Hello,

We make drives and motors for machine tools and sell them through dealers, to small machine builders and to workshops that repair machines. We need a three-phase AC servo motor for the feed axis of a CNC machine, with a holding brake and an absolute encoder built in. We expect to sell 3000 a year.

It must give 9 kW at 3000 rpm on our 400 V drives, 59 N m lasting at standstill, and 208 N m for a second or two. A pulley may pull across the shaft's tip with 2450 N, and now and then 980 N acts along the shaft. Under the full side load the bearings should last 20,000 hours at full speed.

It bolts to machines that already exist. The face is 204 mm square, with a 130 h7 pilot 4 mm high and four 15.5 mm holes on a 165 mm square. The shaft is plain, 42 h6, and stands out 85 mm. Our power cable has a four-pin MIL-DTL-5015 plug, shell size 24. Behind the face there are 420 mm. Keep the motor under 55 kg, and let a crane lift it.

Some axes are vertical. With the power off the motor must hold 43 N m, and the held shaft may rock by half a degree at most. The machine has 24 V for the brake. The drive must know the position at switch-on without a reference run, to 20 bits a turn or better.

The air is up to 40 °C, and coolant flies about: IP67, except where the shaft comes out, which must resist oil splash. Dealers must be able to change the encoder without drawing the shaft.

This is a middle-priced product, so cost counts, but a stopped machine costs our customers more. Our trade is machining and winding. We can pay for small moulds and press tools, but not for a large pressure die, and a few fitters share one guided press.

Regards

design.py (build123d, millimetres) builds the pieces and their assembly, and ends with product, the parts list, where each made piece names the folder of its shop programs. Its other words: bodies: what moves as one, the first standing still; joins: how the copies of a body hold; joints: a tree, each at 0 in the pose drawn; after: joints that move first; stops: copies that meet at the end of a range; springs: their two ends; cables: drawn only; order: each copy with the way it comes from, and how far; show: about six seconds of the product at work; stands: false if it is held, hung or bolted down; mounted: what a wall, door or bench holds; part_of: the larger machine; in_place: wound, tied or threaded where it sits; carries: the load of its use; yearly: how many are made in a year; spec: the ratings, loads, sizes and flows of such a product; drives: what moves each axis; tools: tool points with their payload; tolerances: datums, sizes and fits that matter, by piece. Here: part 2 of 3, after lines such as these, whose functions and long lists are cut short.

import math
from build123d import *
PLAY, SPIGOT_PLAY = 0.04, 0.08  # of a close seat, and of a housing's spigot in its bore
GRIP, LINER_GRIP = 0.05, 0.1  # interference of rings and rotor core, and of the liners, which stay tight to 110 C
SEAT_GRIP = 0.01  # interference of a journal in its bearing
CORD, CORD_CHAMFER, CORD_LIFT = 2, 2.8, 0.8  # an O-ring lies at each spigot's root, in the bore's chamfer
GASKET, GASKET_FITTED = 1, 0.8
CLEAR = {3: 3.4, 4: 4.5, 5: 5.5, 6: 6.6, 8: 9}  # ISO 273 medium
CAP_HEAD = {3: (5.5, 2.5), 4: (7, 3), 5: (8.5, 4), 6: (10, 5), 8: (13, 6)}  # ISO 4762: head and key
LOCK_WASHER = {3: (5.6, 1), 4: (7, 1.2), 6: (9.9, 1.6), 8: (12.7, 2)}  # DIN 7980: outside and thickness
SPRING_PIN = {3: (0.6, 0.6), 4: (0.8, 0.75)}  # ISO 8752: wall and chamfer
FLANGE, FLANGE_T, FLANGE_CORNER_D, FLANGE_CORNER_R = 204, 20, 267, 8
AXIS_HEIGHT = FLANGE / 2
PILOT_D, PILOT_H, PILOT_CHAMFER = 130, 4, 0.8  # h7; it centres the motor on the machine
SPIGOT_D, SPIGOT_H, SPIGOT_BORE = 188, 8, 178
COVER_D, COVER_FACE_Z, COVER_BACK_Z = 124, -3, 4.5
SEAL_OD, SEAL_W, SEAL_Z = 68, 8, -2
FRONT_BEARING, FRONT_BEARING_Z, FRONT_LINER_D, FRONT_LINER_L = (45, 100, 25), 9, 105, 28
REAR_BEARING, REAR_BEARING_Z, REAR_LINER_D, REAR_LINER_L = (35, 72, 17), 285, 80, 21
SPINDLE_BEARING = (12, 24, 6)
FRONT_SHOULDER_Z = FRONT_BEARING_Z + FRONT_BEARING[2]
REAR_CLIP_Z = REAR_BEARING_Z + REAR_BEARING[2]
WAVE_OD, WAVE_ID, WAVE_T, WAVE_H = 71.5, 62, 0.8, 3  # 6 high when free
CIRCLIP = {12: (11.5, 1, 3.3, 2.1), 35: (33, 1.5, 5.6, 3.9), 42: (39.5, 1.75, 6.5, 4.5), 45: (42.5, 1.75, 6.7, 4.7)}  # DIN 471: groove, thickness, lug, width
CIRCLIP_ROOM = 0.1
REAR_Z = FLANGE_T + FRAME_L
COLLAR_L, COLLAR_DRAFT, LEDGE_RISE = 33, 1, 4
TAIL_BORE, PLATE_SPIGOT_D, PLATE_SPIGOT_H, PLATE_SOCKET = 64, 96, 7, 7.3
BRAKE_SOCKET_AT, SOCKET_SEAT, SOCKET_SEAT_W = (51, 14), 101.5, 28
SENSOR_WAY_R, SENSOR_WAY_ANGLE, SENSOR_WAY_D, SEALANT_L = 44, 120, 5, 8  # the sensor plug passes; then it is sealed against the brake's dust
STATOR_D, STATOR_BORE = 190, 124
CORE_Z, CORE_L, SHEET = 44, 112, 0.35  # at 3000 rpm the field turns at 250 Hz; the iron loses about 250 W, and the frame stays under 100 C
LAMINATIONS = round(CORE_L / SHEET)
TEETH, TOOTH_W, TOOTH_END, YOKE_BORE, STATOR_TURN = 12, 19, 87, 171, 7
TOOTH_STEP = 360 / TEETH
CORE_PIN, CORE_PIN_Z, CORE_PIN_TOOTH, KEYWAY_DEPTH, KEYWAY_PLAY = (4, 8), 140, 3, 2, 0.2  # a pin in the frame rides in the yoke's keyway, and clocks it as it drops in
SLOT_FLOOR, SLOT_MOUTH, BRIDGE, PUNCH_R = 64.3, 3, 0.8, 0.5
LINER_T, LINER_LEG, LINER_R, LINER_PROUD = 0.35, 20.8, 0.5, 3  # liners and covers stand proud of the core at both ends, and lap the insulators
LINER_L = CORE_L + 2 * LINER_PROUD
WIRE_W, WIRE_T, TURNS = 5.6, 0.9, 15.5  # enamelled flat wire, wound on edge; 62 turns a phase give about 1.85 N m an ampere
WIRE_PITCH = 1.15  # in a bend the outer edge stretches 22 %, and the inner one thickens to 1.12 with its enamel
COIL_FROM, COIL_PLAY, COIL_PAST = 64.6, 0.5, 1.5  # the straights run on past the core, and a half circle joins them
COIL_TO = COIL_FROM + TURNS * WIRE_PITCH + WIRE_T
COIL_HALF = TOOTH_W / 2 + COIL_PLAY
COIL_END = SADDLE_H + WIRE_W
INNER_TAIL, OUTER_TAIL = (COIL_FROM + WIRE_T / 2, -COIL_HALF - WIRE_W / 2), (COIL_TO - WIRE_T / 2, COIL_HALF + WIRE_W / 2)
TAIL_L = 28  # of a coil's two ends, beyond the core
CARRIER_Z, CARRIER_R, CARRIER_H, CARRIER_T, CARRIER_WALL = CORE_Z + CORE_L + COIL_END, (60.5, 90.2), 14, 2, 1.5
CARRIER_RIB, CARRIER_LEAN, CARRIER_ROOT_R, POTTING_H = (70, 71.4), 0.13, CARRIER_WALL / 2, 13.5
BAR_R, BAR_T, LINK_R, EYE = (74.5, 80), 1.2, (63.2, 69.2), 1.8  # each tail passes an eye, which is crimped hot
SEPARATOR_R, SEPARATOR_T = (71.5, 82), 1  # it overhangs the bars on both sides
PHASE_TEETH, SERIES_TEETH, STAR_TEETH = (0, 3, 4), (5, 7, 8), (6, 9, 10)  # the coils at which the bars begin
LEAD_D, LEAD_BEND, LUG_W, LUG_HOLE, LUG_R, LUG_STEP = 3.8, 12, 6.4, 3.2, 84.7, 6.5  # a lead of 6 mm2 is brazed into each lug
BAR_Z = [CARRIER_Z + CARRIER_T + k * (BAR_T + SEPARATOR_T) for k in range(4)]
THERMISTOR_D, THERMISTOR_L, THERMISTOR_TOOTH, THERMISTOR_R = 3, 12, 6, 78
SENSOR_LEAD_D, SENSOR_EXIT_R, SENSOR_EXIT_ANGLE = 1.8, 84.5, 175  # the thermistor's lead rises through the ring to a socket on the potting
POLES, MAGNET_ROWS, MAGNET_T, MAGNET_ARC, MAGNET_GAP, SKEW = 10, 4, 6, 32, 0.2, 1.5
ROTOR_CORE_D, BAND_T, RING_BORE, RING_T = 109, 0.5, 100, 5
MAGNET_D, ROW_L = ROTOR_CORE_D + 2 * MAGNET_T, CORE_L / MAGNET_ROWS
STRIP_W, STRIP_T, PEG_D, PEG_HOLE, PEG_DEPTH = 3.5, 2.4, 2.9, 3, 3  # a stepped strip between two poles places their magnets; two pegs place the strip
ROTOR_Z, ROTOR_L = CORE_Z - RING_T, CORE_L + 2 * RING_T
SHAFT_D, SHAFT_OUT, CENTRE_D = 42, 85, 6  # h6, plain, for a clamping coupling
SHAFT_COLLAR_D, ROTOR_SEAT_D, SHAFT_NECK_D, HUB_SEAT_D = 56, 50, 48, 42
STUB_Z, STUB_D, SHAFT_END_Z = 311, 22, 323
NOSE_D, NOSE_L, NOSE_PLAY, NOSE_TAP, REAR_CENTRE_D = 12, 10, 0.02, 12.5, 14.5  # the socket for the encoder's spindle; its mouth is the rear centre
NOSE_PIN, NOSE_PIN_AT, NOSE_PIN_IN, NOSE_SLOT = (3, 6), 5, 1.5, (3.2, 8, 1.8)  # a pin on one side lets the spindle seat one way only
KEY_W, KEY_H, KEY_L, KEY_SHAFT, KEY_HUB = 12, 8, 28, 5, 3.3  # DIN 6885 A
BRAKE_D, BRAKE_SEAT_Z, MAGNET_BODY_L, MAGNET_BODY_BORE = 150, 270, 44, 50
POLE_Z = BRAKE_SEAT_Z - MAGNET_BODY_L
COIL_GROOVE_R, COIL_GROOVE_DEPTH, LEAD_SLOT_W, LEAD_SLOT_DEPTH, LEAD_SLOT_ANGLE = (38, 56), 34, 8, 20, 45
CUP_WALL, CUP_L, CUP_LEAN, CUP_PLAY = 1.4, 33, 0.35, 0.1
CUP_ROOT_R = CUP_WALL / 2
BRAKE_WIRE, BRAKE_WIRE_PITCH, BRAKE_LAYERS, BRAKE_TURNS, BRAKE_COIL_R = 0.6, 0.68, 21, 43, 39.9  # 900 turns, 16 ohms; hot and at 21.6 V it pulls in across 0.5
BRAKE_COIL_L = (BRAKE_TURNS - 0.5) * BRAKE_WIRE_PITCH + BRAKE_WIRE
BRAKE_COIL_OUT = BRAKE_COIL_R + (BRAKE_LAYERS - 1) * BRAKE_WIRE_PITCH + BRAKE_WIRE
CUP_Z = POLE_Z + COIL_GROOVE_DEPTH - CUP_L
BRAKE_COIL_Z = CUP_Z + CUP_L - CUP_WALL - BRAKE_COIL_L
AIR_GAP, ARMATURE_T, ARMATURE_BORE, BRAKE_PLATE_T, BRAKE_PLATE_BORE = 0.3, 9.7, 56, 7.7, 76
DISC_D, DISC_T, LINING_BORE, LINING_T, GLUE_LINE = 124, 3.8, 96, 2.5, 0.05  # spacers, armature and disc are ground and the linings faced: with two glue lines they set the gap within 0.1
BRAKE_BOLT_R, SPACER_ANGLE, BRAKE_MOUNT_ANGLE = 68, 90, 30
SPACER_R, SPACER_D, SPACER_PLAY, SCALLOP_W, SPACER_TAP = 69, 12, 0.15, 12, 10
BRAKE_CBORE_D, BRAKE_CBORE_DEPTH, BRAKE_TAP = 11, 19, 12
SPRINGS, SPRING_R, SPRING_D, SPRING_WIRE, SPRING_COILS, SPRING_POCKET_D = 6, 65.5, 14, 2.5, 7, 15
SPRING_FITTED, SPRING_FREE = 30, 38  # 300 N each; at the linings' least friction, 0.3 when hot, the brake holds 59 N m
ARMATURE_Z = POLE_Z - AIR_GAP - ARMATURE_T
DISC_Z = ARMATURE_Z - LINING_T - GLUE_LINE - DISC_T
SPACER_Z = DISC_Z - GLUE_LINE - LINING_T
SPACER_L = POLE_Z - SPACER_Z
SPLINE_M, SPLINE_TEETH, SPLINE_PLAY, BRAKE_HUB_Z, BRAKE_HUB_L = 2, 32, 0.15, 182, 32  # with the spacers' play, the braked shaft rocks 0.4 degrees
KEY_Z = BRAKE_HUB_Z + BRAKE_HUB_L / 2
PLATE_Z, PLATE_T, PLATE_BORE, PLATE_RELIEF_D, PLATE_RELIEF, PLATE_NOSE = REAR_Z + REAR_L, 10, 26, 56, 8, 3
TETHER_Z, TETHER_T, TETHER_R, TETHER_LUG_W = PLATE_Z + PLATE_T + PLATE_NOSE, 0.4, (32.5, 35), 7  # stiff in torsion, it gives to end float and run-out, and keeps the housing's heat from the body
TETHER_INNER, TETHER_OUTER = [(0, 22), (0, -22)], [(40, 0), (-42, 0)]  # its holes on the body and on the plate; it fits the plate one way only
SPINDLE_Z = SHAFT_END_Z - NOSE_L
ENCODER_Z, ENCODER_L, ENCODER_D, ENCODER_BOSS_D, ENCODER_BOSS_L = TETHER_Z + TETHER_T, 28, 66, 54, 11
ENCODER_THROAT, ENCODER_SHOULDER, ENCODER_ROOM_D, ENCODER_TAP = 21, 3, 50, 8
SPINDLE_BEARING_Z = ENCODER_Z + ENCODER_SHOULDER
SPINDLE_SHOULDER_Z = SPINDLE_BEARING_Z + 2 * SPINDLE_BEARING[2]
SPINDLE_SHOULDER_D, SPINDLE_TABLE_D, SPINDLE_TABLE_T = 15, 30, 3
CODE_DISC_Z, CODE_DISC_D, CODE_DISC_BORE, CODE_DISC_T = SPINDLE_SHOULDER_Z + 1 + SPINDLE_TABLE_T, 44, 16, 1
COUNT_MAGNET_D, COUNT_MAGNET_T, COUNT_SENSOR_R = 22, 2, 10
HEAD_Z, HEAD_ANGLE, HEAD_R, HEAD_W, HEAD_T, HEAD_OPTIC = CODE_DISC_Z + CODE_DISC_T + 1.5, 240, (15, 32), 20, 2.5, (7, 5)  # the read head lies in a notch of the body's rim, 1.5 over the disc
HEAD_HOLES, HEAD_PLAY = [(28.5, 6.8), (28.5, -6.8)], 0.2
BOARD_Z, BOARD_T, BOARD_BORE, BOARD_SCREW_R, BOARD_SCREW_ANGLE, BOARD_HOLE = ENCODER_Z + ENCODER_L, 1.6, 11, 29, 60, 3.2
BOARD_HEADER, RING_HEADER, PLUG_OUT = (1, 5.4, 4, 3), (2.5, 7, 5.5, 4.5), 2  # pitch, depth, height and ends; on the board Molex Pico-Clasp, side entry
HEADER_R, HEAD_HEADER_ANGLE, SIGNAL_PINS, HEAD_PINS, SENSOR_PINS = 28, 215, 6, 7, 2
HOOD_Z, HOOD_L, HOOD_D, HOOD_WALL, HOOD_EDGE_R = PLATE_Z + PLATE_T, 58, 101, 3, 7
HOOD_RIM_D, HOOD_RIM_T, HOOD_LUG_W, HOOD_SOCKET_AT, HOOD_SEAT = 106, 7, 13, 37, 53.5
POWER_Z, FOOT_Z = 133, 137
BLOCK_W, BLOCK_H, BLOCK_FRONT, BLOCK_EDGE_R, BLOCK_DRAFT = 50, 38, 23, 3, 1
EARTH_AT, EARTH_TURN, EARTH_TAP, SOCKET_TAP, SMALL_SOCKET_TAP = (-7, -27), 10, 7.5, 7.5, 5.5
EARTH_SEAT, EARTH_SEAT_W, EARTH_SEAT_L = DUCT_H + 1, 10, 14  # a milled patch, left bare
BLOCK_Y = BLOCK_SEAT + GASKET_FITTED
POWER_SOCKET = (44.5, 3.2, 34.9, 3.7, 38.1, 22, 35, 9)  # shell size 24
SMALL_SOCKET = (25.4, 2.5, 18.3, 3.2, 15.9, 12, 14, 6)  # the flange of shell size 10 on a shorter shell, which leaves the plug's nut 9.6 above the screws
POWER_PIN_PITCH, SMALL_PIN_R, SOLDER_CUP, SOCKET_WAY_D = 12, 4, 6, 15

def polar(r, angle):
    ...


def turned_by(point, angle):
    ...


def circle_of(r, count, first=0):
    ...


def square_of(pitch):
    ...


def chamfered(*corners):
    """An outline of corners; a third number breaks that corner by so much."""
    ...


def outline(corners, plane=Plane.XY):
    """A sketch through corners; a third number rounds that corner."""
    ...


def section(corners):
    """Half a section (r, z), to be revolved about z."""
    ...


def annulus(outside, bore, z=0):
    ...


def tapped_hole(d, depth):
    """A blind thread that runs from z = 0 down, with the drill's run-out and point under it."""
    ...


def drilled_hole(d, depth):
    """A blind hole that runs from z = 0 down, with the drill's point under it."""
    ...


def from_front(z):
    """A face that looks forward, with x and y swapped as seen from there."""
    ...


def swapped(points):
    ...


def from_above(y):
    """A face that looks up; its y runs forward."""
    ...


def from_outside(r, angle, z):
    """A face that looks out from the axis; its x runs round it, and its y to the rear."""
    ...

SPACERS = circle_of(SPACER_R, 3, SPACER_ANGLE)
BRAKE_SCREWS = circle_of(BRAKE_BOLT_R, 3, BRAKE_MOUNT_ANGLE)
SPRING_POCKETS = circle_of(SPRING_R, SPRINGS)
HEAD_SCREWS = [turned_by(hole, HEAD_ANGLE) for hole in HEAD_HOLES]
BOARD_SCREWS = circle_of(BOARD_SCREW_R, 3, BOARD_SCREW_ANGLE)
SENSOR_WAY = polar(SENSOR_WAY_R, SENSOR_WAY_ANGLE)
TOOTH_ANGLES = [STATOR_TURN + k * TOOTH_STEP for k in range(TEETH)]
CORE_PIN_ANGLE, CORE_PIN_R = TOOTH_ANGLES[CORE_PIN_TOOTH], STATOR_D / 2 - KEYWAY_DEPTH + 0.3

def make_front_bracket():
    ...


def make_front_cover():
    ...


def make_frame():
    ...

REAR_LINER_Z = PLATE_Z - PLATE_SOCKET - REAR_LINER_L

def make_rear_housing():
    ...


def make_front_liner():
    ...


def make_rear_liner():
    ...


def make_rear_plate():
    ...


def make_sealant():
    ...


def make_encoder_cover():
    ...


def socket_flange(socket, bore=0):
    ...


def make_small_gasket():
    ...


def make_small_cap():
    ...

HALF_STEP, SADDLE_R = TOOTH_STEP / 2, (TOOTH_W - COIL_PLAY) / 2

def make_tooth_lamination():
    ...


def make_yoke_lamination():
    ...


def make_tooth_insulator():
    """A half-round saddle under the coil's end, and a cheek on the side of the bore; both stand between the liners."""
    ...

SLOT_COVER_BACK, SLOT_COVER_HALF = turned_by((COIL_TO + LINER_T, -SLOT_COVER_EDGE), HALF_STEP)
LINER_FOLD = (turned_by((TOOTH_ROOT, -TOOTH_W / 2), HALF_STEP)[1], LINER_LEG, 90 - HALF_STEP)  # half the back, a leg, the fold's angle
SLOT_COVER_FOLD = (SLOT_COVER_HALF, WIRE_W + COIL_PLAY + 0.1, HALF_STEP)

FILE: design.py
def folded_sheet(back, leg, angle):
    """A strip of insulation; its back lies on x = 0, and both legs are folded toward +x."""
    def side(inset, radius):
        run, drop = polar(leg, 90 - angle), polar(inset, -angle)
        return [(inset, back - inset * math.tan(math.radians(angle / 2)), radius), (run[0] + drop[0], back + run[1] + drop[1])]

    half = side(0, LINER_R + LINER_T) + side(LINER_T, LINER_R)[::-1]
    with BuildPart() as strip:
        extrude(outline(half + [(x, -y, *r) for x, y, *r in half[::-1]]), amount=LINER_L)
    return strip.part


def make_slot_liner():
    """It lies on the slot's floor and both teeth."""
    return folded_sheet(*LINER_FOLD)


def make_slot_cover():
    """It lies between two coils and the yoke."""
    return folded_sheet(*SLOT_COVER_FOLD)


COIL_SIDE = CORE_L + 2 * COIL_PAST  # the straight of a turn


def make_stator_coil():
    """The wire climbs half its pitch in each bend; the first and last straight run on as tails."""
    arch = Face.make_surface_from_curves(*[Edge.make_helix(WIRE_PITCH, WIRE_PITCH / 2, r) for r in (COIL_HALF, COIL_HALF + WIRE_W)])
    bends, seat = round(2 * TURNS), Plane((COIL_FROM, 0, CORE_L / 2), x_dir=(0, -1, 0), z_dir=(1, 0, 0)).location
    with BuildPart() as bend:
        extrude(arch, amount=WIRE_T, dir=(0, 0, 1))
    runs = []
    for k in range(bends + 1):
        place, tail = seat * Pos(0, 0, k * WIRE_PITCH / 2) * Rot(Z=180 * k), TAIL_L - COIL_PAST
        start, end = -COIL_SIDE / 2 - tail * (k == 0), COIL_SIDE / 2 + tail * (k == bends)
        runs.append(place * Pos(COIL_HALF, start) * Solid.make_box(WIRE_W, end - start, WIRE_T))
        if k < bends:
            runs.append(place * Pos(0, COIL_SIDE / 2) * bend.part)
    with BuildPart() as coil:
        add(runs)
    return coil.part


LEAD_ANGLES = [90 - LUG_STEP, 90, 90 + LUG_STEP]
LUGS, SENSOR_EXIT = [polar(LUG_R, angle - STATOR_TURN) for angle in LEAD_ANGLES], polar(SENSOR_EXIT_R, SENSOR_EXIT_ANGLE - STATOR_TURN)


def carrier_wall(inner, outer, height):
    """The corners of a wall that stands on the floor, from its outer root over its top to its inner one."""
    return [(outer, CARRIER_T, CARRIER_ROOT_R), (outer - CARRIER_LEAN, height), (inner + CARRIER_LEAN, height), (inner, CARRIER_T, CARRIER_ROOT_R)]


def make_ring_carrier():
    """A trough; its rib parts the links from the bars, and tails and leads come up through its floor."""
    inner, outer = CARRIER_R
    with BuildPart() as carrier:
        revolve(section([(inner, CARRIER_T), (inner, 0, CARRIER_WALL), (outer, 0, CARRIER_WALL), (outer, CARRIER_T), *carrier_wall(outer - CARRIER_WALL, outer, CARRIER_H)[1:],
                         *carrier_wall(*CARRIER_RIB, BAR_Z[-1] + BAR_T - CARRIER_Z), *carrier_wall(inner, inner + CARRIER_WALL, CARRIER_H)[:-1]]), Axis.Z)
        with BuildSketch():
            with PolarLocations(0, TEETH), Locations(INNER_TAIL, OUTER_TAIL):
                RectangleRounded(WIRE_T + 0.6, WIRE_W + 0.8, 0.5)
            with Locations(*LUGS):
                Circle(LEAD_D / 2 + 0.1)
            with Locations(SENSOR_EXIT):
                Circle(SENSOR_LEAD_D / 2 + 0.1)
        extrude(amount=CARRIER_T, mode=Mode.SUBTRACT)
    return carrier.part


def bus_bar(teeth, lug=None):
    """A flat arc with an eye for the outer tail of each of these coils, and perhaps a lug for a lead."""
    lugs = [lug - STATOR_TURN] if lug else []
    stations = sorted([(tooth * TOOTH_STEP, COIL_HALF - EYE, WIRE_W + 2 * EYE, COIL_TO + EYE) for tooth in teeth] + [(angle, -LUG_W / 2, LUG_W, LUG_R) for angle in lugs])
    (first, near, *_), (last, far, width, _) = stations[0], stations[-1]
    with BuildPart() as bar:
        with BuildSketch():
            Circle(BAR_R[1])
            Polygon(*[turned_by((x, near), first) for x in (BAR_R[0] - 5, STATOR_D)], polar(2 * STATOR_D, (first + last) / 2),
                    *[turned_by((x, far + width), last) for x in (STATOR_D, BAR_R[0] - 5)], (0, 0), align=None, mode=Mode.INTERSECT)
            for angle, side, width, end in stations:
                with Locations(Rot(Z=angle) * Pos(end, side)):
                    Rectangle(end - BAR_R[0] + 3, width, align=(Align.MAX, Align.MIN))
            for angle in lugs:
                with PolarLocations(LUG_R, 1, angle):
                    Circle(LUG_W / 2)
                    Circle(LUG_HOLE / 2, mode=Mode.SUBTRACT)
            Circle(BAR_R[0], mode=Mode.SUBTRACT)
            with Locations(*[Rot(Z=tooth * TOOTH_STEP) * Pos(*OUTER_TAIL) for tooth in teeth]):
                Rectangle(WIRE_T, WIRE_W, mode=Mode.SUBTRACT)
        extrude(amount=BAR_T)
    return bar.part


def make_phase_bar_u():
    return bus_bar(PHASE_TEETH[:1], LEAD_ANGLES[0])


def make_phase_bar_v():
    return bus_bar(PHASE_TEETH[1:2], LEAD_ANGLES[1])


def make_phase_bar_w():
    return bus_bar(PHASE_TEETH[2:], LEAD_ANGLES[2])


def make_series_bar():
    return bus_bar((0, TEETH // 2))


def make_star_bar():
    return bus_bar(STAR_TEETH)


def make_ring_separator():
    with BuildPart() as separator:
        extrude(annulus(2 * SEPARATOR_R[1], 2 * SEPARATOR_R[0]), amount=SEPARATOR_T)
    return separator.part


def make_coil_link():
    """It joins the inner tails of two neighbours."""
    first, last = -COIL_HALF - WIRE_W - EYE, EYE - COIL_HALF
    with BuildPart() as link:
        with BuildSketch():
            add(annulus(2 * LINK_R[1], 2 * LINK_R[0]))
            Polygon((LINK_R[0] / 2, first), (STATOR_D, first), *[turned_by((x, last), TOOTH_STEP) for x in (STATOR_D, LINK_R[0] / 2)], align=None, mode=Mode.INTERSECT)
            with Locations(*[Rot(Z=turn) * Pos(*INNER_TAIL) for turn in (0, TOOTH_STEP)]):
                Rectangle(WIRE_T, WIRE_W, mode=Mode.SUBTRACT)
        extrude(amount=BAR_T)
    return link.part


def make_ring_potting():
    """The resin that fills the carrier round all that lies in it."""
    (inner, outer), layers, depth = CARRIER_R, [z - CARRIER_Z for z in BAR_Z], POTTING_H - CARRIER_T
    with BuildPart() as potting:
        extrude(annulus(2 * outer - CARRIER_WALL, 2 * inner + CARRIER_WALL, CARRIER_T), amount=depth)
        add(make_ring_carrier(), mode=Mode.SUBTRACT)
        with Locations((0, 0, layers[0])), PolarLocations(0, TEETH // 2):
            add(make_coil_link(), mode=Mode.SUBTRACT)
        for z, phase_bar, tooth, lug in zip(layers, (make_phase_bar_u(), make_phase_bar_v(), make_phase_bar_w()), SERIES_TEETH, LUGS):
            with Locations((0, 0, z)):
                add([phase_bar, Rot(Z=tooth * TOOTH_STEP) * make_series_bar(), Pos(0, 0, BAR_T) * make_ring_separator()], mode=Mode.SUBTRACT)
            with Locations(lug):
                Cylinder(LEAD_D / 2, 2 * (z + BAR_T), mode=Mode.SUBTRACT)
        with Locations((0, 0, layers[3])):
            add(make_star_bar(), mode=Mode.SUBTRACT)
        with PolarLocations(0, TEETH), Locations(INNER_TAIL, OUTER_TAIL):
            Box(WIRE_T, WIRE_W, 2 * (TAIL_L - COIL_END), mode=Mode.SUBTRACT)
        with Locations(SENSOR_EXIT):
            Hole(SENSOR_LEAD_D / 2)
    return potting.part


# ---------------------------------------------------------------- Rotor

def clip_groove(d, z, way):
    """The corners of a DIN 471 groove in the diameter d; the ring bears at z and lies on the side `way`."""
    groove, thickness, *_ = CIRCLIP[round(d)]
    near, far = sorted((z, z + way * (thickness + CIRCLIP_ROOM)))
    return [(d / 2, near), (groove / 2, near), (groove / 2, far), (d / 2, far)]


def centre_depth(d):
    return d / 2 / math.tan(math.radians(30))


FRONT_JOURNAL_D, REAR_JOURNAL_D = FRONT_BEARING[0] + SEAT_GRIP, REAR_BEARING[0] + SEAT_GRIP
HUB_JOURNAL_D = HUB_SEAT_D - 0.02
SHAFT_SECTION = chamfered(
    (CENTRE_D / 2, -SHAFT_OUT), (SHAFT_D / 2, -SHAFT_OUT, 1), (SHAFT_D / 2, -PILOT_H), (FRONT_JOURNAL_D / 2 - 0.7, -PILOT_H), (FRONT_JOURNAL_D / 2, SEAL_Z - 0.2),
    *clip_groove(FRONT_JOURNAL_D, FRONT_BEARING_Z, -1), (FRONT_JOURNAL_D / 2, FRONT_SHOULDER_Z), (SHAFT_COLLAR_D / 2, FRONT_SHOULDER_Z, 0.5), (SHAFT_COLLAR_D / 2, ROTOR_Z, 0.5),
    ((ROTOR_SEAT_D + GRIP) / 2, ROTOR_Z), ((ROTOR_SEAT_D + GRIP) / 2, ROTOR_Z + ROTOR_L - 2), (SHAFT_NECK_D / 2, ROTOR_Z + ROTOR_L), (SHAFT_NECK_D / 2, BRAKE_HUB_Z, 0.5), (HUB_JOURNAL_D / 2, BRAKE_HUB_Z),
    *clip_groove(HUB_JOURNAL_D, BRAKE_HUB_Z + BRAKE_HUB_L, 1), (HUB_JOURNAL_D / 2, REAR_BEARING_Z, 0.5), (REAR_JOURNAL_D / 2, REAR_BEARING_Z),
    *clip_groove(REAR_JOURNAL_D, REAR_CLIP_Z, 1), (REAR_JOURNAL_D / 2, STUB_Z, 1), (STUB_D / 2, STUB_Z), (STUB_D / 2, SHAFT_END_Z, 0.5),
    (REAR_CENTRE_D / 2, SHAFT_END_Z), (NOSE_D / 2, SHAFT_END_Z - centre_depth(REAR_CENTRE_D - NOSE_D)), (NOSE_D / 2, SPINDLE_Z), (0, SPINDLE_Z), (0, centre_depth(CENTRE_D) - SHAFT_OUT))


def make_shaft():
    with BuildPart() as shaft:
        revolve(section(SHAFT_SECTION), Axis.Z)
        with BuildSketch(from_above(HUB_SEAT_D / 2 - KEY_SHAFT)):
            with Locations((0, -KEY_Z)):
                SlotOverall(KEY_L, KEY_W, rotation=90)
        extrude(amount=KEY_H, mode=Mode.SUBTRACT)
        with Locations((0, 0, SPINDLE_Z)):
            add(tapped_hole(5, NOSE_TAP), mode=Mode.SUBTRACT)
        with Locations(from_outside(STUB_D / 2, 90, SPINDLE_Z + NOSE_PIN_AT)):
            Hole(NOSE_PIN[0] / 2, STUB_D / 2)
    return shaft.part


ROTOR_SECTION = chamfered(
    (ROTOR_SEAT_D / 2, 0, 1), ((RING_BORE + GRIP) / 2, 0, 0.5), ((RING_BORE + GRIP) / 2, RING_T), (ROTOR_CORE_D / 2, RING_T, 0.3), (ROTOR_CORE_D / 2, ROTOR_L - RING_T, 0.3),
    ((RING_BORE + GRIP) / 2, ROTOR_L - RING_T), ((RING_BORE + GRIP) / 2, ROTOR_L, 0.5), (ROTOR_SEAT_D / 2, ROTOR_L, 1))
RING_SECTION = chamfered((RING_BORE / 2, 0, 0.5), (MAGNET_D / 2, 0, 0.5), (MAGNET_D / 2, RING_T, 0.5), (RING_BORE / 2, RING_T, 0.5))


STRIP_STEPS = [(polar(ROTOR_CORE_D / 2, (row - (MAGNET_ROWS - 1) / 2) * SKEW)[1], (row + 0.5) * ROW_L - CORE_L / 2) for row in range(MAGNET_ROWS)]
STRIP_PEGS = [STRIP_STEPS[0], STRIP_STEPS[-1]]
STRIP_SEATS = [from_outside(ROTOR_CORE_D / 2, (pole + 0.5) * 360 / POLES + (MAGNET_ROWS - 1) * SKEW / 2, ROTOR_L / 2) for pole in range(POLES)]


def make_rotor_core():
    with BuildPart() as core:
        revolve(section(ROTOR_SECTION), Axis.Z)
        with Locations(*STRIP_SEATS), Locations(*STRIP_PEGS):
            add(drilled_hole(PEG_HOLE, PEG_DEPTH), mode=Mode.SUBTRACT)
    return core.part


def make_magnet_strip():
    """It lies on the core, along y. Its steps set the rows' stagger, and stop each magnet lengthwise."""
    with BuildPart() as strip:
        with BuildSketch(Plane.XY.offset(STRIP_T)):
            with Locations(*STRIP_STEPS):
                Rectangle(STRIP_W, ROW_L)
        extrude(amount=-2 * STRIP_T)
        with Locations((0, 0, -ROTOR_CORE_D / 2)):
            Cylinder(ROTOR_CORE_D / 2, ROTOR_L, rotation=(90, 0, 0), mode=Mode.SUBTRACT)
        with Locations(*STRIP_PEGS):
            Cylinder(PEG_D / 2, 2 * STRIP_T)
        chamfer(strip.edges().group_by(Axis.Z)[0], 0.4)
    return strip.part


def make_balance_ring():
    with BuildPart() as ring:
        revolve(section(RING_SECTION), Axis.Z)
    return ring.part


def make_rotor_magnet():
    inner, length = ROTOR_CORE_D / 2 + 0.03, ROW_L - MAGNET_GAP
    with BuildPart() as magnet:
        revolve(outline([(inner, 0), (MAGNET_D / 2, 0), (MAGNET_D / 2, length), (inner, length)], Plane.XZ.rotated((0, 0, -MAGNET_ARC / 2))), Axis.Z, MAGNET_ARC)
    return magnet.part


def make_rotor_band():
    with BuildPart() as band:
        extrude(annulus(MAGNET_D + 2 * BAND_T, MAGNET_D + 0.04), amount=ROTOR_L)  # it runs over the rings, and holds them too
    return band.part


# ---------------------------------------------------------------- Brake

YOKE_SECTION = chamfered((MAGNET_BODY_BORE / 2, 0, 0.5), (BRAKE_D / 2 - PLAY, 0, 0.5), (BRAKE_D / 2 - PLAY, MAGNET_BODY_L, 1), (MAGNET_BODY_BORE / 2, MAGNET_BODY_L, 0.5))
SPRING_POCKET_DEPTH = SPRING_FITTED - AIR_GAP


def make_brake_yoke():
    with BuildPart() as yoke:
        revolve(section(YOKE_SECTION), Axis.Z)
        extrude(annulus(2 * COIL_GROOVE_R[1], 2 * COIL_GROOVE_R[0]), amount=COIL_GROOVE_DEPTH, mode=Mode.SUBTRACT)
        with BuildSketch():
            with PolarLocations(SPRING_R, 1, LEAD_SLOT_ANGLE):
                Rectangle(30, LEAD_SLOT_W)
        extrude(amount=LEAD_SLOT_DEPTH, mode=Mode.SUBTRACT)
        with Locations(from_front(0)):
            with Locations(*swapped(SPRING_POCKETS)):
                Hole(SPRING_POCKET_D / 2, SPRING_POCKET_DEPTH)
            with Locations(*swapped(BRAKE_SCREWS)):
                CounterBoreHole(CLEAR[6] / 2, BRAKE_CBORE_D / 2, BRAKE_CBORE_DEPTH)
            with Locations(*swapped(SPACERS)):
                add(tapped_hole(6, SPACER_TAP), mode=Mode.SUBTRACT)
    return yoke.part


CUP_R = (COIL_GROOVE_R[0] + CUP_PLAY, COIL_GROOVE_R[1] - CUP_PLAY)


def cup_hollow():
    inner, outer = CUP_R[0] + CUP_WALL, CUP_R[1] - CUP_WALL
    with BuildPart() as hollow:
        revolve(section([(inner, 0), (outer, 0), (outer - CUP_LEAN, CUP_L - CUP_WALL, CUP_ROOT_R), (inner + CUP_LEAN, CUP_L - CUP_WALL, CUP_ROOT_R)]), Axis.Z)
        half = LEAD_SLOT_W / 2
        notch = [(half + 1, 0), (half, LEAD_SLOT_DEPTH, CUP_WALL), (-half, LEAD_SLOT_DEPTH, CUP_WALL), (-half - 1, 0)]  # for the leads
        extrude(outline(notch, from_outside(CUP_R[1], LEAD_SLOT_ANGLE, 0)), amount=3, both=True)
    return hollow.part


def make_coil_cup():
    inner, outer = CUP_R
    with BuildPart() as cup:
        revolve(section([(inner, 0), (outer, 0), (outer - CUP_LEAN, CUP_L, CUP_ROOT_R + CUP_WALL), (inner + CUP_LEAN, CUP_L, CUP_ROOT_R + CUP_WALL)]), Axis.Z)
        add(cup_hollow(), mode=Mode.SUBTRACT)
    return cup.part


def make_brake_coil():
    with BuildPart() as coil:
        extrude(annulus(2 * BRAKE_COIL_OUT, 2 * BRAKE_COIL_R), amount=BRAKE_COIL_L)
        fillet(coil.edges().group_by(Axis.Z)[-1], CUP_ROOT_R)
    return coil.part


def make_coil_potting():
    with BuildPart() as potting:
        extrude(annulus(2 * (CUP_R[1] - CUP_WALL - 0.03), 2 * (CUP_R[0] + CUP_WALL + 0.03)), amount=BRAKE_COIL_Z - CUP_Z)
    return potting.part


def brake_plate_outline(bore, guided, stock=0):
    """Scallops let the mounting screws pass; the armature's other three notches ride on the spacers."""
    with BuildSketch() as sketch:
        add(annulus(BRAKE_D, bore))
        with PolarLocations(BRAKE_BOLT_R + SCALLOP_W / 2, 3, BRAKE_MOUNT_ANGLE):
            SlotCenterToCenter(SCALLOP_W, SCALLOP_W, mode=Mode.SUBTRACT)
        if guided:
            with PolarLocations(SPACER_R + SPACER_D / 2, 3, SPACER_ANGLE):
                SlotCenterToCenter(SPACER_D, SPACER_D + SPACER_PLAY - 2 * stock, mode=Mode.SUBTRACT)
    return sketch.sketch


def make_brake_armature():
    with BuildPart() as armature:
        extrude(brake_plate_outline(ARMATURE_BORE, True), amount=ARMATURE_T)
    return armature.part


def make_brake_plate():
    with BuildPart() as plate:
        extrude(brake_plate_outline(BRAKE_PLATE_BORE, False), amount=BRAKE_PLATE_T)
        with Locations(*SPACERS):
            Hole(CLEAR[6] / 2)
    return plate.part


SPACER_SECTION = chamfered((CLEAR[6] / 2, 0), (SPACER_D / 2, 0, 0.3), (SPACER_D / 2, SPACER_L, 0.3), (CLEAR[6] / 2, SPACER_L))


def make_brake_spacer():
    with BuildPart() as spacer:
        revolve(section(SPACER_SECTION), Axis.Z)
    return spacer.part


def make_brake_spring():
    with BuildPart() as spring:
        extrude(annulus(SPRING_D, SPRING_D - 2 * SPRING_WIRE), amount=SPRING_FITTED)
    return spring.part


def spline_outline(root, tip, play):
    """Involute teeth, 20 degrees, from root to tip radius; play thickens them, for the mate's bore."""
    pitch, angle = SPLINE_M * SPLINE_TEETH / 2, math.radians(20)
    base = pitch * math.cos(angle)

    def flank(r, side, middle):
        roll = math.acos(min(base / r, 1))
        half = (math.pi * SPLINE_M / 2 + play) / (2 * pitch) + math.tan(angle) - angle - math.tan(roll) + roll
        return polar(r, middle + side * math.degrees(half))

    with BuildSketch() as sketch:
        with BuildLine():
            for k in range(SPLINE_TEETH):
                middle, step = k * 360 / SPLINE_TEETH, 360 / SPLINE_TEETH
                ThreePointArc(*[flank(r, -1, middle) for r in (root, pitch, tip)])
                Line(flank(tip, -1, middle), flank(tip, 1, middle))
                ThreePointArc(*[flank(r, 1, middle) for r in (tip, pitch, root)])
                Line(flank(root, 1, middle), flank(root, -1, middle + step))
        make_face()
    return sketch.sketch


SPLINE_R = SPLINE_M * SPLINE_TEETH / 2
HUB_SECTION = chamfered((HUB_SEAT_D / 2, 0, 0.8), (SPLINE_R + SPLINE_M, 0, 1), (SPLINE_R + SPLINE_M, BRAKE_HUB_L, 0.8), (HUB_SEAT_D / 2, BRAKE_HUB_L, 0.3))


def make_brake_hub():
    with BuildPart() as hub:
        revolve(section(HUB_SECTION), Axis.Z)
        extrude(spline_outline(SPLINE_R - 1.25 * SPLINE_M, SPLINE_R + SPLINE_M + 0.1, 0), amount=BRAKE_HUB_L, mode=Mode.INTERSECT)
        with BuildSketch():
            Rectangle(KEY_W, HUB_SEAT_D / 2 + KEY_HUB, align=(Align.CENTER, Align.MIN))
        extrude(amount=BRAKE_HUB_L, mode=Mode.SUBTRACT)
    return hub.part


def make_brake_disc():
    with BuildPart() as disc:
        with BuildSketch():
            Circle(DISC_D / 2)
            add(spline_outline(SPLINE_R - 0.75 * SPLINE_M, SPLINE_R + 1.15 * SPLINE_M, SPLINE_PLAY), mode=Mode.SUBTRACT)
        extrude(amount=DISC_T)
    return disc.part


def make_brake_lining(stock=0):
    top = LINING_T + stock
    with BuildPart() as lining:
        revolve(section([(LINING_BORE / 2, 0), (DISC_D / 2, 0), (DISC_D / 2 - 0.1, top), (LINING_BORE / 2 + 0.1, top)]), Axis.Z)
    return lining.part


# ---------------------------------------------------------------- Encoder

def make_encoder_tether():
    inner, outer = TETHER_R
    with BuildPart() as tether:
        with BuildSketch() as ring:
            add(annulus(2 * outer, 2 * inner))
            for x, y in TETHER_INNER + TETHER_OUTER:
                r, middle = math.hypot(x, y), (inner + outer) / 2
                with Locations(Rot(Z=math.degrees(math.atan2(y, x))) * Pos(r, 0)):
                    Circle(TETHER_LUG_W / 2)
                    Rectangle(abs(middle - r), TETHER_LUG_W, align=(Align.MIN if r < middle else Align.MAX, Align.CENTER))
                    Circle(CLEAR[3] / 2, mode=Mode.SUBTRACT)
            fillet([v for v in ring.vertices() if min(abs(math.hypot(v.X, v.Y) - r) for r in TETHER_R) < 0.01 and abs(min(abs(v.X), abs(v.Y)) - TETHER_LUG_W / 2) < 0.01], 2)
        extrude(amount=TETHER_T)
    return tether.part


ENCODER_FLOOR, HEAD_SEAT = SPINDLE_SHOULDER_Z - ENCODER_Z, HEAD_Z - ENCODER_Z
SPINDLE_SEAT_D = SPINDLE_BEARING[1] + 0.03  # the outer rings are bonded in
ENCODER_SECTION = chamfered(
    (ENCODER_THROAT / 2, 0, 0.5), (ENCODER_BOSS_D / 2, 0, 0.5), (ENCODER_BOSS_D / 2, ENCODER_BOSS_L), (ENCODER_D / 2, ENCODER_BOSS_L, 0.5), (ENCODER_D / 2, ENCODER_L, 0.5),
    (ENCODER_ROOM_D / 2, ENCODER_L, 0.5), (ENCODER_ROOM_D / 2, ENCODER_FLOOR), (SPINDLE_SEAT_D / 2, ENCODER_FLOOR, 0.4), (SPINDLE_SEAT_D / 2, ENCODER_SHOULDER), (ENCODER_THROAT / 2, ENCODER_SHOULDER))


def make_encoder_body():
    with BuildPart() as body:
        revolve(section(ENCODER_SECTION), Axis.Z)
        with BuildSketch(Plane.XY.offset(HEAD_SEAT)):
            with PolarLocations(ENCODER_D / 2, 1, HEAD_ANGLE):
                Rectangle(ENCODER_D / 2, HEAD_W + HEAD_PLAY)
        extrude(amount=ENCODER_L, mode=Mode.SUBTRACT)
        for face, holes in ((from_front(0), swapped(TETHER_INNER)), (Plane.XY.offset(HEAD_SEAT), HEAD_SCREWS), (Plane.XY.offset(ENCODER_L), BOARD_SCREWS)):
            with Locations(face), Locations(*holes):
                add(tapped_hole(3, ENCODER_TAP), mode=Mode.SUBTRACT)
    return body.part


SPINDLE_D, SPINDLE_NOSE_D, SPINDLE_HUB_D = SPINDLE_BEARING[0] + SEAT_GRIP, NOSE_D - NOSE_PLAY, CODE_DISC_BORE - 0.1
SPINDLE_SHOULDER, SPINDLE_TABLE = SPINDLE_SHOULDER_Z - SPINDLE_Z, CODE_DISC_Z - SPINDLE_Z
SPINDLE_L, SPINDLE_GROOVE = SPINDLE_TABLE + CODE_DISC_T + COUNT_MAGNET_T, clip_groove(SPINDLE_D, SPINDLE_BEARING_Z - SPINDLE_Z, -1)
SPINDLE_SECTION = chamfered(
    (CLEAR[5] / 2, 0), (SPINDLE_NOSE_D / 2, 0, 0.8), (SPINDLE_NOSE_D / 2, SPINDLE_GROOVE[0][1]), *SPINDLE_GROOVE[1:], (SPINDLE_D / 2, SPINDLE_SHOULDER), (SPINDLE_SHOULDER_D / 2, SPINDLE_SHOULDER),
    (SPINDLE_SHOULDER_D / 2, SPINDLE_TABLE - SPINDLE_TABLE_T), (SPINDLE_TABLE_D / 2, SPINDLE_TABLE - SPINDLE_TABLE_T, 0.3), (SPINDLE_TABLE_D / 2, SPINDLE_TABLE, 0.3),
    (SPINDLE_HUB_D / 2, SPINDLE_TABLE), (SPINDLE_HUB_D / 2, SPINDLE_L, 0.3), (CLEAR[5] / 2, SPINDLE_L))


def make_encoder_spindle():
    width, length, depth = NOSE_SLOT
    with BuildPart() as spindle:
        revolve(section(SPINDLE_SECTION), Axis.Z)
        with BuildSketch(from_above(NOSE_D / 2 - depth)):
            SlotOverall(2 * length, width, rotation=90)
        extrude(amount=depth, mode=Mode.SUBTRACT)
    return spindle.part


def make_code_disc():
    with BuildPart() as disc:
        revolve(section(chamfered((CODE_DISC_BORE / 2, 0, 0.3), (CODE_DISC_D / 2, 0), (CODE_DISC_D / 2, CODE_DISC_T), (CODE_DISC_BORE / 2, CODE_DISC_T))), Axis.Z)
    return disc.part


def make_counter_magnet():
    with BuildPart() as magnet:
        extrude(annulus(COUNT_MAGNET_D, CODE_DISC_BORE), amount=COUNT_MAGNET_T)
    return magnet.part


def make_read_head():
    """x runs out from the axis; it looks down on the disc's track, and its lead leaves at the outer end."""
    (inner, outer), (optic_w, optic_h) = HEAD_R, HEAD_OPTIC
    with BuildPart() as head:
        with BuildSketch():
            with Locations(((inner + outer) / 2, 0)):
                RectangleRounded(outer - inner, HEAD_W, 1)
            with Locations(*HEAD_HOLES):
                Circle(CLEAR[3] / 2, mode=Mode.SUBTRACT)
        extrude(amount=HEAD_T)
        with Locations((inner, 0)):
            Box(outer - inner, optic_w, optic_h, align=(Align.MIN, Align.CENTER, Align.MIN))
    return head.part


def make_encoder_board():
    with BuildPart() as board:
        with BuildSketch():
            add(annulus(ENCODER_D, BOARD_BORE))
            with Locations(*BOARD_SCREWS):
                Circle(BOARD_HOLE / 2, mode=Mode.SUBTRACT)
        extrude(amount=BOARD_T)
    return board.part


def plug_body(pins, size=BOARD_HEADER):
    """A keyed plug; x runs out of its header."""
    pitch, depth, height, _ = size
    with BuildPart() as plug:
        with BuildSketch(Plane.YZ.offset(1 - depth / 2)):
            with Locations((0, height / 2)):
                Rectangle(pins * pitch + 0.4, height - 2)
                Rectangle(pitch, height / 2, align=(Align.CENTER, Align.MIN))
        extrude(amount=depth - 1 + PLUG_OUT)
    return plug.part

def header(pins, size=BOARD_HEADER):
    pitch, depth, height, ends = size
    with BuildPart() as socket:
        Box(depth, (pins - 1) * pitch + ends, height, align=(Align.CENTER, Align.CENTER, Align.MIN))
        add(plug_body(pins, size), mode=Mode.SUBTRACT)
    return socket.part


def make_signal_header():
    return header(SIGNAL_PINS)


def make_signal_plug():
    return plug_body(SIGNAL_PINS)


def make_sensor_header():
    return header(SENSOR_PINS)


def make_sensor_plug():
    return plug_body(SENSOR_PINS)


def make_head_header():
    return header(HEAD_PINS)


def make_head_plug():
    return plug_body(HEAD_PINS)


def make_thermistor_socket():
    return header(SENSOR_PINS, RING_HEADER)


def make_thermistor_plug():
    return plug_body(SENSOR_PINS, RING_HEADER)


# ---------------------------------------------------------------- Standard parts

def receptacle(socket, pins, pin_d, cup_d):
    """A box-mounting receptacle with pin contacts and solder cups; its flange lies on z = 0."""
    _, thickness, _, _, shell, height, rear, rear_l = socket
    top, neck, mouth, insert = thickness + height, thickness + height / 6, shell / 2 - shell / 16, thickness + height / 4
    with BuildPart() as part:
        extrude(socket_flange(socket), amount=thickness)
        revolve(section(chamfered((0, -rear_l), (rear / 2, -rear_l, 0.5), (rear / 2, 0), (shell / 2 - 0.8, thickness), (shell / 2 - 0.8, neck), (shell / 2, neck + 0.8), (shell / 2, top, 0.3),
                                  (mouth, top), (mouth, insert), (0, insert))), Axis.Z)
        with Locations((0, mouth, insert)):
            Box(shell / 16, shell / 12, height * 0.65, align=(Align.CENTER, Align.CENTER, Align.MIN))  # the key
        with Locations(*[(x, y, insert) for x, y in pins]):
            Cylinder(pin_d / 2, height * 0.55, align=(Align.CENTER, Align.CENTER, Align.MIN))
        with Locations(*[(x, y, -rear_l) for x, y in pins]):
            Cylinder(cup_d / 2, SOLDER_CUP, align=(Align.CENTER, Align.CENTER, Align.MAX))
    return part.part


def make_power_receptacle():
    return receptacle(POWER_SOCKET, square_of(POWER_PIN_PITCH), 3.6, 6)


def make_brake_receptacle():
    return receptacle(SMALL_SOCKET, circle_of(SMALL_PIN_R / 2, 2), 1.6, 2.4)


def make_encoder_receptacle():
    return receptacle(SMALL_SOCKET, circle_of(SMALL_PIN_R, 8, 22.5) + circle_of(SMALL_PIN_R / 3, 2), 0.8, 1.4)


def bearing_ring(size, outer):
    """The outer ring carries the two seals, and the balls as one track that runs in the inner ring's groove"""
    bore, outside, width = size
    depth = (outside - bore) / 2
    edge, land, ball, seal = max(0.06 * depth, 0.3), 0.29 * depth, 0.29 * depth, 0.06 * width
    inner, lip = bore / 2 + land, outside / 2 - land
    corners = [(bore / 2, 0, edge), (inner, 0), (inner, width), (bore / 2, width, edge)]
    if outer:
        near = [(lip, edge + seal), (inner + 0.03, edge + seal), (inner + 0.03, edge), (lip, edge), (lip, 0), (outside / 2, 0, edge)]
        corners = near + [(r, width - z, *broken) for r, z, *broken in near[::-1]]
    with BuildPart() as ring:
        revolve(section(chamfered(*corners)), Axis.Z)
        with Locations((0, 0, width / 2)):
            Torus((bore + outside) / 4, ball if outer else ball + 0.02, mode=Mode.ADD if outer else Mode.SUBTRACT)
    return ring.part


def make_front_bearing_inner():
    return bearing_ring(FRONT_BEARING, False)


def make_front_bearing_outer():
    return bearing_ring(FRONT_BEARING, True)


def make_rear_bearing_inner():
    return bearing_ring(REAR_BEARING, False)


def make_rear_bearing_outer():
    return bearing_ring(REAR_BEARING, True)


def make_spindle_bearing_inner():
    return bearing_ring(SPINDLE_BEARING, False)


def make_spindle_bearing_outer():
    return bearing_ring(SPINDLE_BEARING, True)


def make_oil_seal():
    """DIN 3760 AS. The air side lies on z = 0: the cased ring, and inside it the sprung lip with its dust lip."""
    r, room = FRONT_BEARING[0] / 2, (SEAL_OD - FRONT_BEARING[0]) / 2
    case = [(0.5, 0.12), (0.55, 0), (0.95, 0), (1, 0.1), (1, 0.9), (0.93, 1), (0.78, 1), (0.74, 0.95), (0.74, 0.35)]
    lip = [(0.3, 0.35), (0.25, 0.45), (0.3, 0.56), (0.41, 0.6), (0.41, 0.72), (0.3, 0.78), (0.3, 0.95), (0.23, 0.95), (0, 0.72), (0.16, 0.3), (0, 0.08), (0, 0.02), (0.2, 0.02), (0.3, 0.12)]
    with BuildPart() as seal:
        revolve(section([(r + a * room, b * SEAL_W) for a, b in case] + [(r + a * SEAL_W, b * SEAL_W) for a, b in lip]), Axis.Z)
    return seal.part


def o_ring(bore):
    with BuildPart() as ring:
        Torus((bore + CORD) / 2, CORD / 2)
    return ring.part


def make_cover_o_ring():
    return o_ring(FRONT_BEARING[1])


def make_bracket_o_ring():
    return o_ring(SPIGOT_D)


def make_housing_o_ring():
    return o_ring(STATOR_D)


def make_plate_o_ring():
    return o_ring(PLATE_SPIGOT_D)


def circlip(d):
    groove, thickness, lug, width = CIRCLIP[d]
    inner, gap = groove / 2, d / 8
    across = gap / 2 + 0.375 * lug
    with BuildPart() as ring:
        with BuildSketch():
            with Locations((0, 0.2 * width)):
                Circle(inner + 0.8 * width)
            with Locations((-across, -0.6 * inner), (across, -0.6 * inner)):
                Rectangle(0.75 * lug, inner + lug, align=(Align.CENTER, Align.MAX))
            Circle(inner + lug, mode=Mode.INTERSECT)
            Circle(inner, mode=Mode.SUBTRACT)
            Rectangle(gap, inner + 2 * lug, align=(Align.CENTER, Align.MAX), mode=Mode.SUBTRACT)
            down = math.sqrt((inner + 0.6 * lug) ** 2 - across**2)
            with Locations((-across, -down), (across, -down)):
                Circle(0.19 * lug, mode=Mode.SUBTRACT)
        extrude(amount=thickness)
    return ring.part


def make_front_circlip():
    return circlip(FRONT_BEARING[0])


def make_hub_circlip():
    return circlip(HUB_SEAT_D)


def make_rear_circlip():
    return circlip(REAR_BEARING[0])


def make_spindle_circlip():
    return circlip(SPINDLE_BEARING[0])


def make_wave_spring():
    wave = (WAVE_H - WAVE_T) / 2
    rims = [Edge.make_spline([(*polar(d / 2, a), wave + wave * math.cos(math.radians(3 * a))) for a in range(0, 360, 10)], periodic=True) for d in (WAVE_ID, WAVE_OD)]
    with BuildPart() as spring:
        extrude(Face.make_surface_from_curves(*rims), amount=WAVE_T, dir=(0, 0, 1))
    return spring.part


def make_hub_key():
    with BuildPart() as key:
        with BuildSketch():
            SlotOverall(KEY_L, KEY_W)
        extrude(amount=KEY_H)
        chamfer(key.edges().filter_by(Plane.XY), 0.5)
    return key.part


def spring_pin(d, length):
    wall, lead_in = SPRING_PIN[d]
    with BuildPart() as pin:
        with Locations((0, 0, length / 2)):
            Cylinder(d / 2, length)
            chamfer(pin.edges().filter_by(GeomType.CIRCLE), lead_in, wall / 2)
            Cylinder(d / 2 - wall, length, mode=Mode.SUBTRACT)
        with Locations((0, -d / 2, length / 2)):
            Box(0.12 * d, d, length, mode=Mode.SUBTRACT)
    return pin.part


def make_core_pin():
    return spring_pin(*CORE_PIN)


def make_spindle_pin():
    return spring_pin(*NOSE_PIN)


def make_thermistor():
    with BuildPart() as thermistor:
        Box(2 * THERMISTOR_D, THERMISTOR_D, THERMISTOR_L, align=(Align.CENTER, Align.MAX, Align.MAX))
    return thermistor.part


TERMINAL_D, TERMINAL_T, TERMINAL_NECK, BARREL_D, BARREL_L = 8, 1, 8, 5.6, 6  # DIN 46234 4-6


def make_earth_terminal():
    with BuildPart() as terminal:
        with BuildSketch():
            Circle(TERMINAL_D / 2)
            Rectangle(TERMINAL_NECK + 1, 0.8 * BARREL_D, align=(Align.MIN, Align.CENTER))
            Circle(CLEAR[4] / 2 - 0.1, mode=Mode.SUBTRACT)
        extrude(amount=TERMINAL_T)
        with BuildSketch(Plane.YZ.offset(TERMINAL_NECK)):
            with Locations((0, BARREL_D / 2 + 0.05)):
                Circle(BARREL_D / 2)
                Circle(BARREL_D / 2 - 0.9, mode=Mode.SUBTRACT)
        extrude(amount=BARREL_L)
    return terminal.part


def cap_screw(d, length):
    head, key = CAP_HEAD[d]
    with BuildPart() as screw:
        revolve(section(chamfered((0, -length), (d / 2, -length, min(0.12 * d, 0.6)), (d / 2, 0), (head / 2, 0), (head / 2, d, 0.09 * d), (0, d))), Axis.Z)
        with BuildSketch(Plane.XY.offset(d)):
            RegularPolygon(key / 2, 6, major_radius=False)
        extrude(amount=-0.55 * d, mode=Mode.SUBTRACT)
    return screw.part


def pan_screw(length):
    """ISO 7045 M3."""
    with BuildPart() as screw:
        revolve(section([(0, -length), (1.15, -length), (1.5, 0.35 - length), (1.5, 0), (2.8, 0), (2.8, 2.4, 1.4), (0, 2.4)]), Axis.Z)
        with BuildSketch(Plane.XY.offset(2.4)):
            Rectangle(3, 0.7)
            Rectangle(0.7, 3)
        extrude(amount=-1.4, mode=Mode.SUBTRACT)
    return screw.part


def lock_washer(d):
    outside, thickness = LOCK_WASHER[d]
    with BuildPart() as washer:
        extrude(annulus(outside, d + 0.1), amount=thickness)
        with Locations(Location((outside / 2, 0, thickness / 2), (30, 0, 0))):
            Box(outside / 2, 0.3, 4 * thickness, mode=Mode.SUBTRACT)
    return washer.part


def make_bracket_screw():
    return cap_screw(8, 25)


def make_tie_screw():
    return cap_screw(8, 55)


def make_block_screw():
    return cap_screw(6, 20)


def make_brake_screw():
    return cap_screw(6, 35)


def make_cover_screw():
    return cap_screw(5, 16)


def make_plate_screw():
    return cap_screw(5, 20)


def make_earth_screw():
    return cap_screw(4, 8)


def make_receptacle_screw():
    return pan_screw(10)


def make_spindle_screw():
    return cap_screw(5, 45)


def make_tether_screw():
    return cap_screw(3, 6)


def make_pan_screw():
    return pan_screw(8)


def make_lock_washer_m8():
    return lock_washer(8)


def make_lock_washer_m3():
    return lock_washer(3)


def make_lock_washer_m4():
    return lock_washer(4)


def make_lock_washer_m6():
    return lock_washer(6)


# ---------------------------------------------------------------- Places

MOTOR = Location(Plane((0, 0, AXIS_HEIGHT), x_dir=(-1, 0, 0), z_dir=(0, 1, 0)))


def at(z, x=0, y=0, turn=0):
    """On the motor, looking to the rear."""
    return MOTOR * Pos(x, y, z) * Rot(Z=turn)


def forward(z, x=0, y=0, turn=0):
    return at(z, x, y, turn) * Rot(X=180)


def upright(z, x, y):
    return at(z, x, y) * Rot(X=-90)


BLOCK = upright(POWER_Z, 0, BLOCK_Y)
POWER_SEAT = BLOCK * Pos(0, 0, BLOCK_H)
BRAKE_SOCKET_Z, ENCODER_SOCKET_Z = REAR_Z + BRAKE_SOCKET_AT[1], HOOD_Z + HOOD_SOCKET_AT
SMALL_SEATS = [upright(BRAKE_SOCKET_Z, BRAKE_SOCKET_AT[0], SOCKET_SEAT), upright(ENCODER_SOCKET_Z, 0, HOOD_SEAT)]
ON_GASKET, GASKET_SUNK = Pos(0, 0, GASKET_FITTED), Pos(0, 0, (GASKET_FITTED - GASKET) / 2)
EARTH = BLOCK * Pos(*EARTH_AT, EARTH_SEAT) * Rot(Z=EARTH_TURN) * Rot(X=180)
SIGNAL_HEADER, SENSOR_HEADER, HEAD_HEADER = [at(BOARD_Z + BOARD_T, turn=angle) * Pos(HEADER_R, 0) for angle in (0, SENSOR_WAY_ANGLE, HEAD_HEADER_ANGLE)]
THERMISTOR_SOCKET = at(CARRIER_Z + POTTING_H, turn=SENSOR_EXIT_ANGLE) * Pos(SENSOR_EXIT_R, 0) * Rot(Z=-90)
TIE_SEAT_Z = REAR_Z + COLLAR_L

if __name__ == "__main__":
    tooth_lamination, yoke_lamination, insulator, slot_liner, coil = make_tooth_lamination(), make_yoke_lamination(), make_tooth_insulator(), make_slot_liner(), make_stator_coil()
    series_bar, separator, link, magnet, balance_ring = make_series_bar(), make_ring_separator(), make_coil_link(), make_rotor_magnet(), make_balance_ring()
    spring, spacer, lining, small_gasket, small_cap = make_brake_spring(), make_brake_spacer(), make_brake_lining(), make_small_gasket(), make_small_cap()
    bracket_screw, tie_screw, block_screw, brake_screw, cover_screw = make_bracket_screw(), make_tie_screw(), make_block_screw(), make_brake_screw(), make_cover_screw()
    plate_screw, receptacle_screw, tether_screw, small_screw = make_plate_screw(), make_receptacle_screw(), make_tether_screw(), make_pan_screw()
    washer_m8, washer_m6, washer_m3, plate_o_ring = make_lock_washer_m8(), make_lock_washer_m6(), make_lock_washer_m3(), make_plate_o_ring()
    slot_cover, strip, spindle_inner, spindle_outer = make_slot_cover(), make_magnet_strip(), make_spindle_bearing_inner(), make_spindle_bearing_outer()
    assembly = Compound(children=[
        at(0) * make_front_bracket(),  # Front bracket-1
        at(0) * make_front_cover(),  # Front cover-1
        at(SEAL_Z) * make_oil_seal(),  # Oil seal-1
        at(FRONT_SHOULDER_Z - FRONT_LINER_L) * make_front_liner(),  # Front liner-1
        at(FRONT_BEARING_Z) * make_front_bearing_outer(),  # Front bearing outer-1
        at((COVER_BACK_Z + FRONT_SHOULDER_Z - FRONT_LINER_L) / 2) * make_cover_o_ring(),  # Cover O-ring-1
        at(FLANGE_T + CORD_LIFT) * make_bracket_o_ring(),  # Bracket O-ring-1
        at(FLANGE_T) * make_frame(),  # Frame-1
        at(0) * from_outside(CORE_PIN_R, CORE_PIN_ANGLE, CORE_PIN_Z).location * make_core_pin(),  # Core pin-1
        at(REAR_Z - CORD_LIFT) * make_housing_o_ring(),  # Housing O-ring-1
        at(REAR_Z) * make_rear_housing(),  # Rear housing-1
        at(REAR_LINER_Z) * make_rear_liner(),  # Rear liner-1
        at(REAR_BEARING_Z) * make_rear_bearing_outer(),  # Rear bearing outer-1
        at(REAR_CLIP_Z) * make_wave_spring(),  # Wave spring-1
        at(PLATE_Z) * make_rear_plate(),  # Rear plate-1
        at(TETHER_Z - SEALANT_L, *SENSOR_WAY) * make_sealant(),  # Sealant-1
        *[at(z) * plate_o_ring for z in (PLATE_Z - CORD_LIFT, HOOD_Z + CORD_LIFT)],  # Plate O-ring
        at(HOOD_Z) * make_encoder_cover(),  # Encoder cover-1
        *[at(CORE_Z + k * SHEET, turn=STATOR_TURN) * tooth_lamination for k in range(LAMINATIONS)],  # Stator tooth lamination
        *[at(CORE_Z + k * SHEET, turn=STATOR_TURN) * yoke_lamination for k in range(LAMINATIONS)],  # Stator yoke lamination
        *[forward(CORE_Z, turn=angle) * insulator for angle in TOOTH_ANGLES],  # Tooth insulator
        *[at(CORE_Z + CORE_L, turn=angle) * insulator for angle in TOOTH_ANGLES],  # Tooth insulator
        *[at(CORE_Z - LINER_PROUD, turn=angle + HALF_STEP) * Pos(SLOT_FLOOR, 0) * slot_liner for angle in TOOTH_ANGLES],  # Slot liner
        *[at(CORE_Z - LINER_PROUD, turn=angle + HALF_STEP) * Pos(SLOT_COVER_BACK, 0) * Rot(Z=180) * slot_cover for angle in TOOTH_ANGLES],  # Slot cover
        *[at(CORE_Z, turn=angle) * coil for angle in TOOTH_ANGLES],  # Stator coil
        at(CORE_Z + CORE_L, turn=TOOTH_ANGLES[THERMISTOR_TOOTH]) * Pos(THERMISTOR_R, -COIL_HALF - WIRE_W) * make_thermistor(),  # Thermistor-1
        at(CARRIER_Z, turn=STATOR_TURN) * make_ring_carrier(),  # Ring carrier-1
        *[at(BAR_Z[0], turn=angle) * link for angle in TOOTH_ANGLES[::2]],  # Coil link
        at(BAR_Z[0], turn=STATOR_TURN) * make_phase_bar_u(),  # Phase bar U-1
        at(BAR_Z[1], turn=STATOR_TURN) * make_phase_bar_v(),  # Phase bar V-1
        at(BAR_Z[2], turn=STATOR_TURN) * make_phase_bar_w(),  # Phase bar W-1
        *[at(z, turn=TOOTH_ANGLES[tooth]) * series_bar for z, tooth in zip(BAR_Z, SERIES_TEETH)],  # Series bar
        *[at(z + BAR_T) * separator for z in BAR_Z[:3]],  # Ring separator
        at(BAR_Z[3], turn=STATOR_TURN) * make_star_bar(),  # Star bar-1
        at(CARRIER_Z, turn=STATOR_TURN) * make_ring_potting(),  # Ring potting-1
        THERMISTOR_SOCKET * make_thermistor_socket(),  # Thermistor socket-1
        THERMISTOR_SOCKET * make_thermistor_plug(),  # Thermistor plug-1
        at(0) * make_shaft(),  # Shaft-1
        at(0) * from_outside(NOSE_D / 2 - NOSE_PIN_IN, 90, SPINDLE_Z + NOSE_PIN_AT).location * make_spindle_pin(),  # Spindle pin-1
        at(ROTOR_Z) * make_rotor_core(),  # Rotor core-1
        *[at(z) * balance_ring for z in (ROTOR_Z, CORE_Z + CORE_L)],  # Balance ring
        *[at(ROTOR_Z) * seat.location * strip for seat in STRIP_SEATS],  # Magnet strip
        *[at(CORE_Z + row * ROW_L + MAGNET_GAP / 2, turn=pole * 360 / POLES + row * SKEW) * magnet for pole in range(POLES) for row in range(MAGNET_ROWS)],  # Rotor magnet
        at(ROTOR_Z) * make_rotor_band(),  # Rotor band-1
        at(FRONT_BEARING_Z) * make_front_bearing_inner(),  # Front bearing inner-1
        forward(FRONT_BEARING_Z) * make_front_circlip(),  # Front circlip-1
        at(REAR_BEARING_Z) * make_rear_bearing_inner(),  # Rear bearing inner-1
        at(REAR_CLIP_Z) * make_rear_circlip(),  # Rear circlip-1
        upright(KEY_Z, 0, HUB_SEAT_D / 2 - KEY_SHAFT) * Rot(Z=90) * make_hub_key(),  # Hub key-1
        at(BRAKE_HUB_Z) * make_brake_hub(),  # Brake hub-1
        at(BRAKE_HUB_Z + BRAKE_HUB_L) * make_hub_circlip(),  # Hub circlip-1
        at(DISC_Z) * make_brake_disc(),  # Brake disc-1
        *[place * lining for place in (forward(DISC_Z - GLUE_LINE), at(DISC_Z + DISC_T + GLUE_LINE))],  # Brake lining
        at(POLE_Z) * make_brake_yoke(),  # Brake yoke-1
        at(CUP_Z) * make_coil_cup(),  # Coil cup-1
        at(BRAKE_COIL_Z) * make_brake_coil(),  # Brake coil-1
        at(CUP_Z) * make_coil_potting(),  # Coil potting-1
        at(ARMATURE_Z) * make_brake_armature(),  # Brake armature-1
        at(SPACER_Z - BRAKE_PLATE_T) * make_brake_plate(),  # Brake plate-1
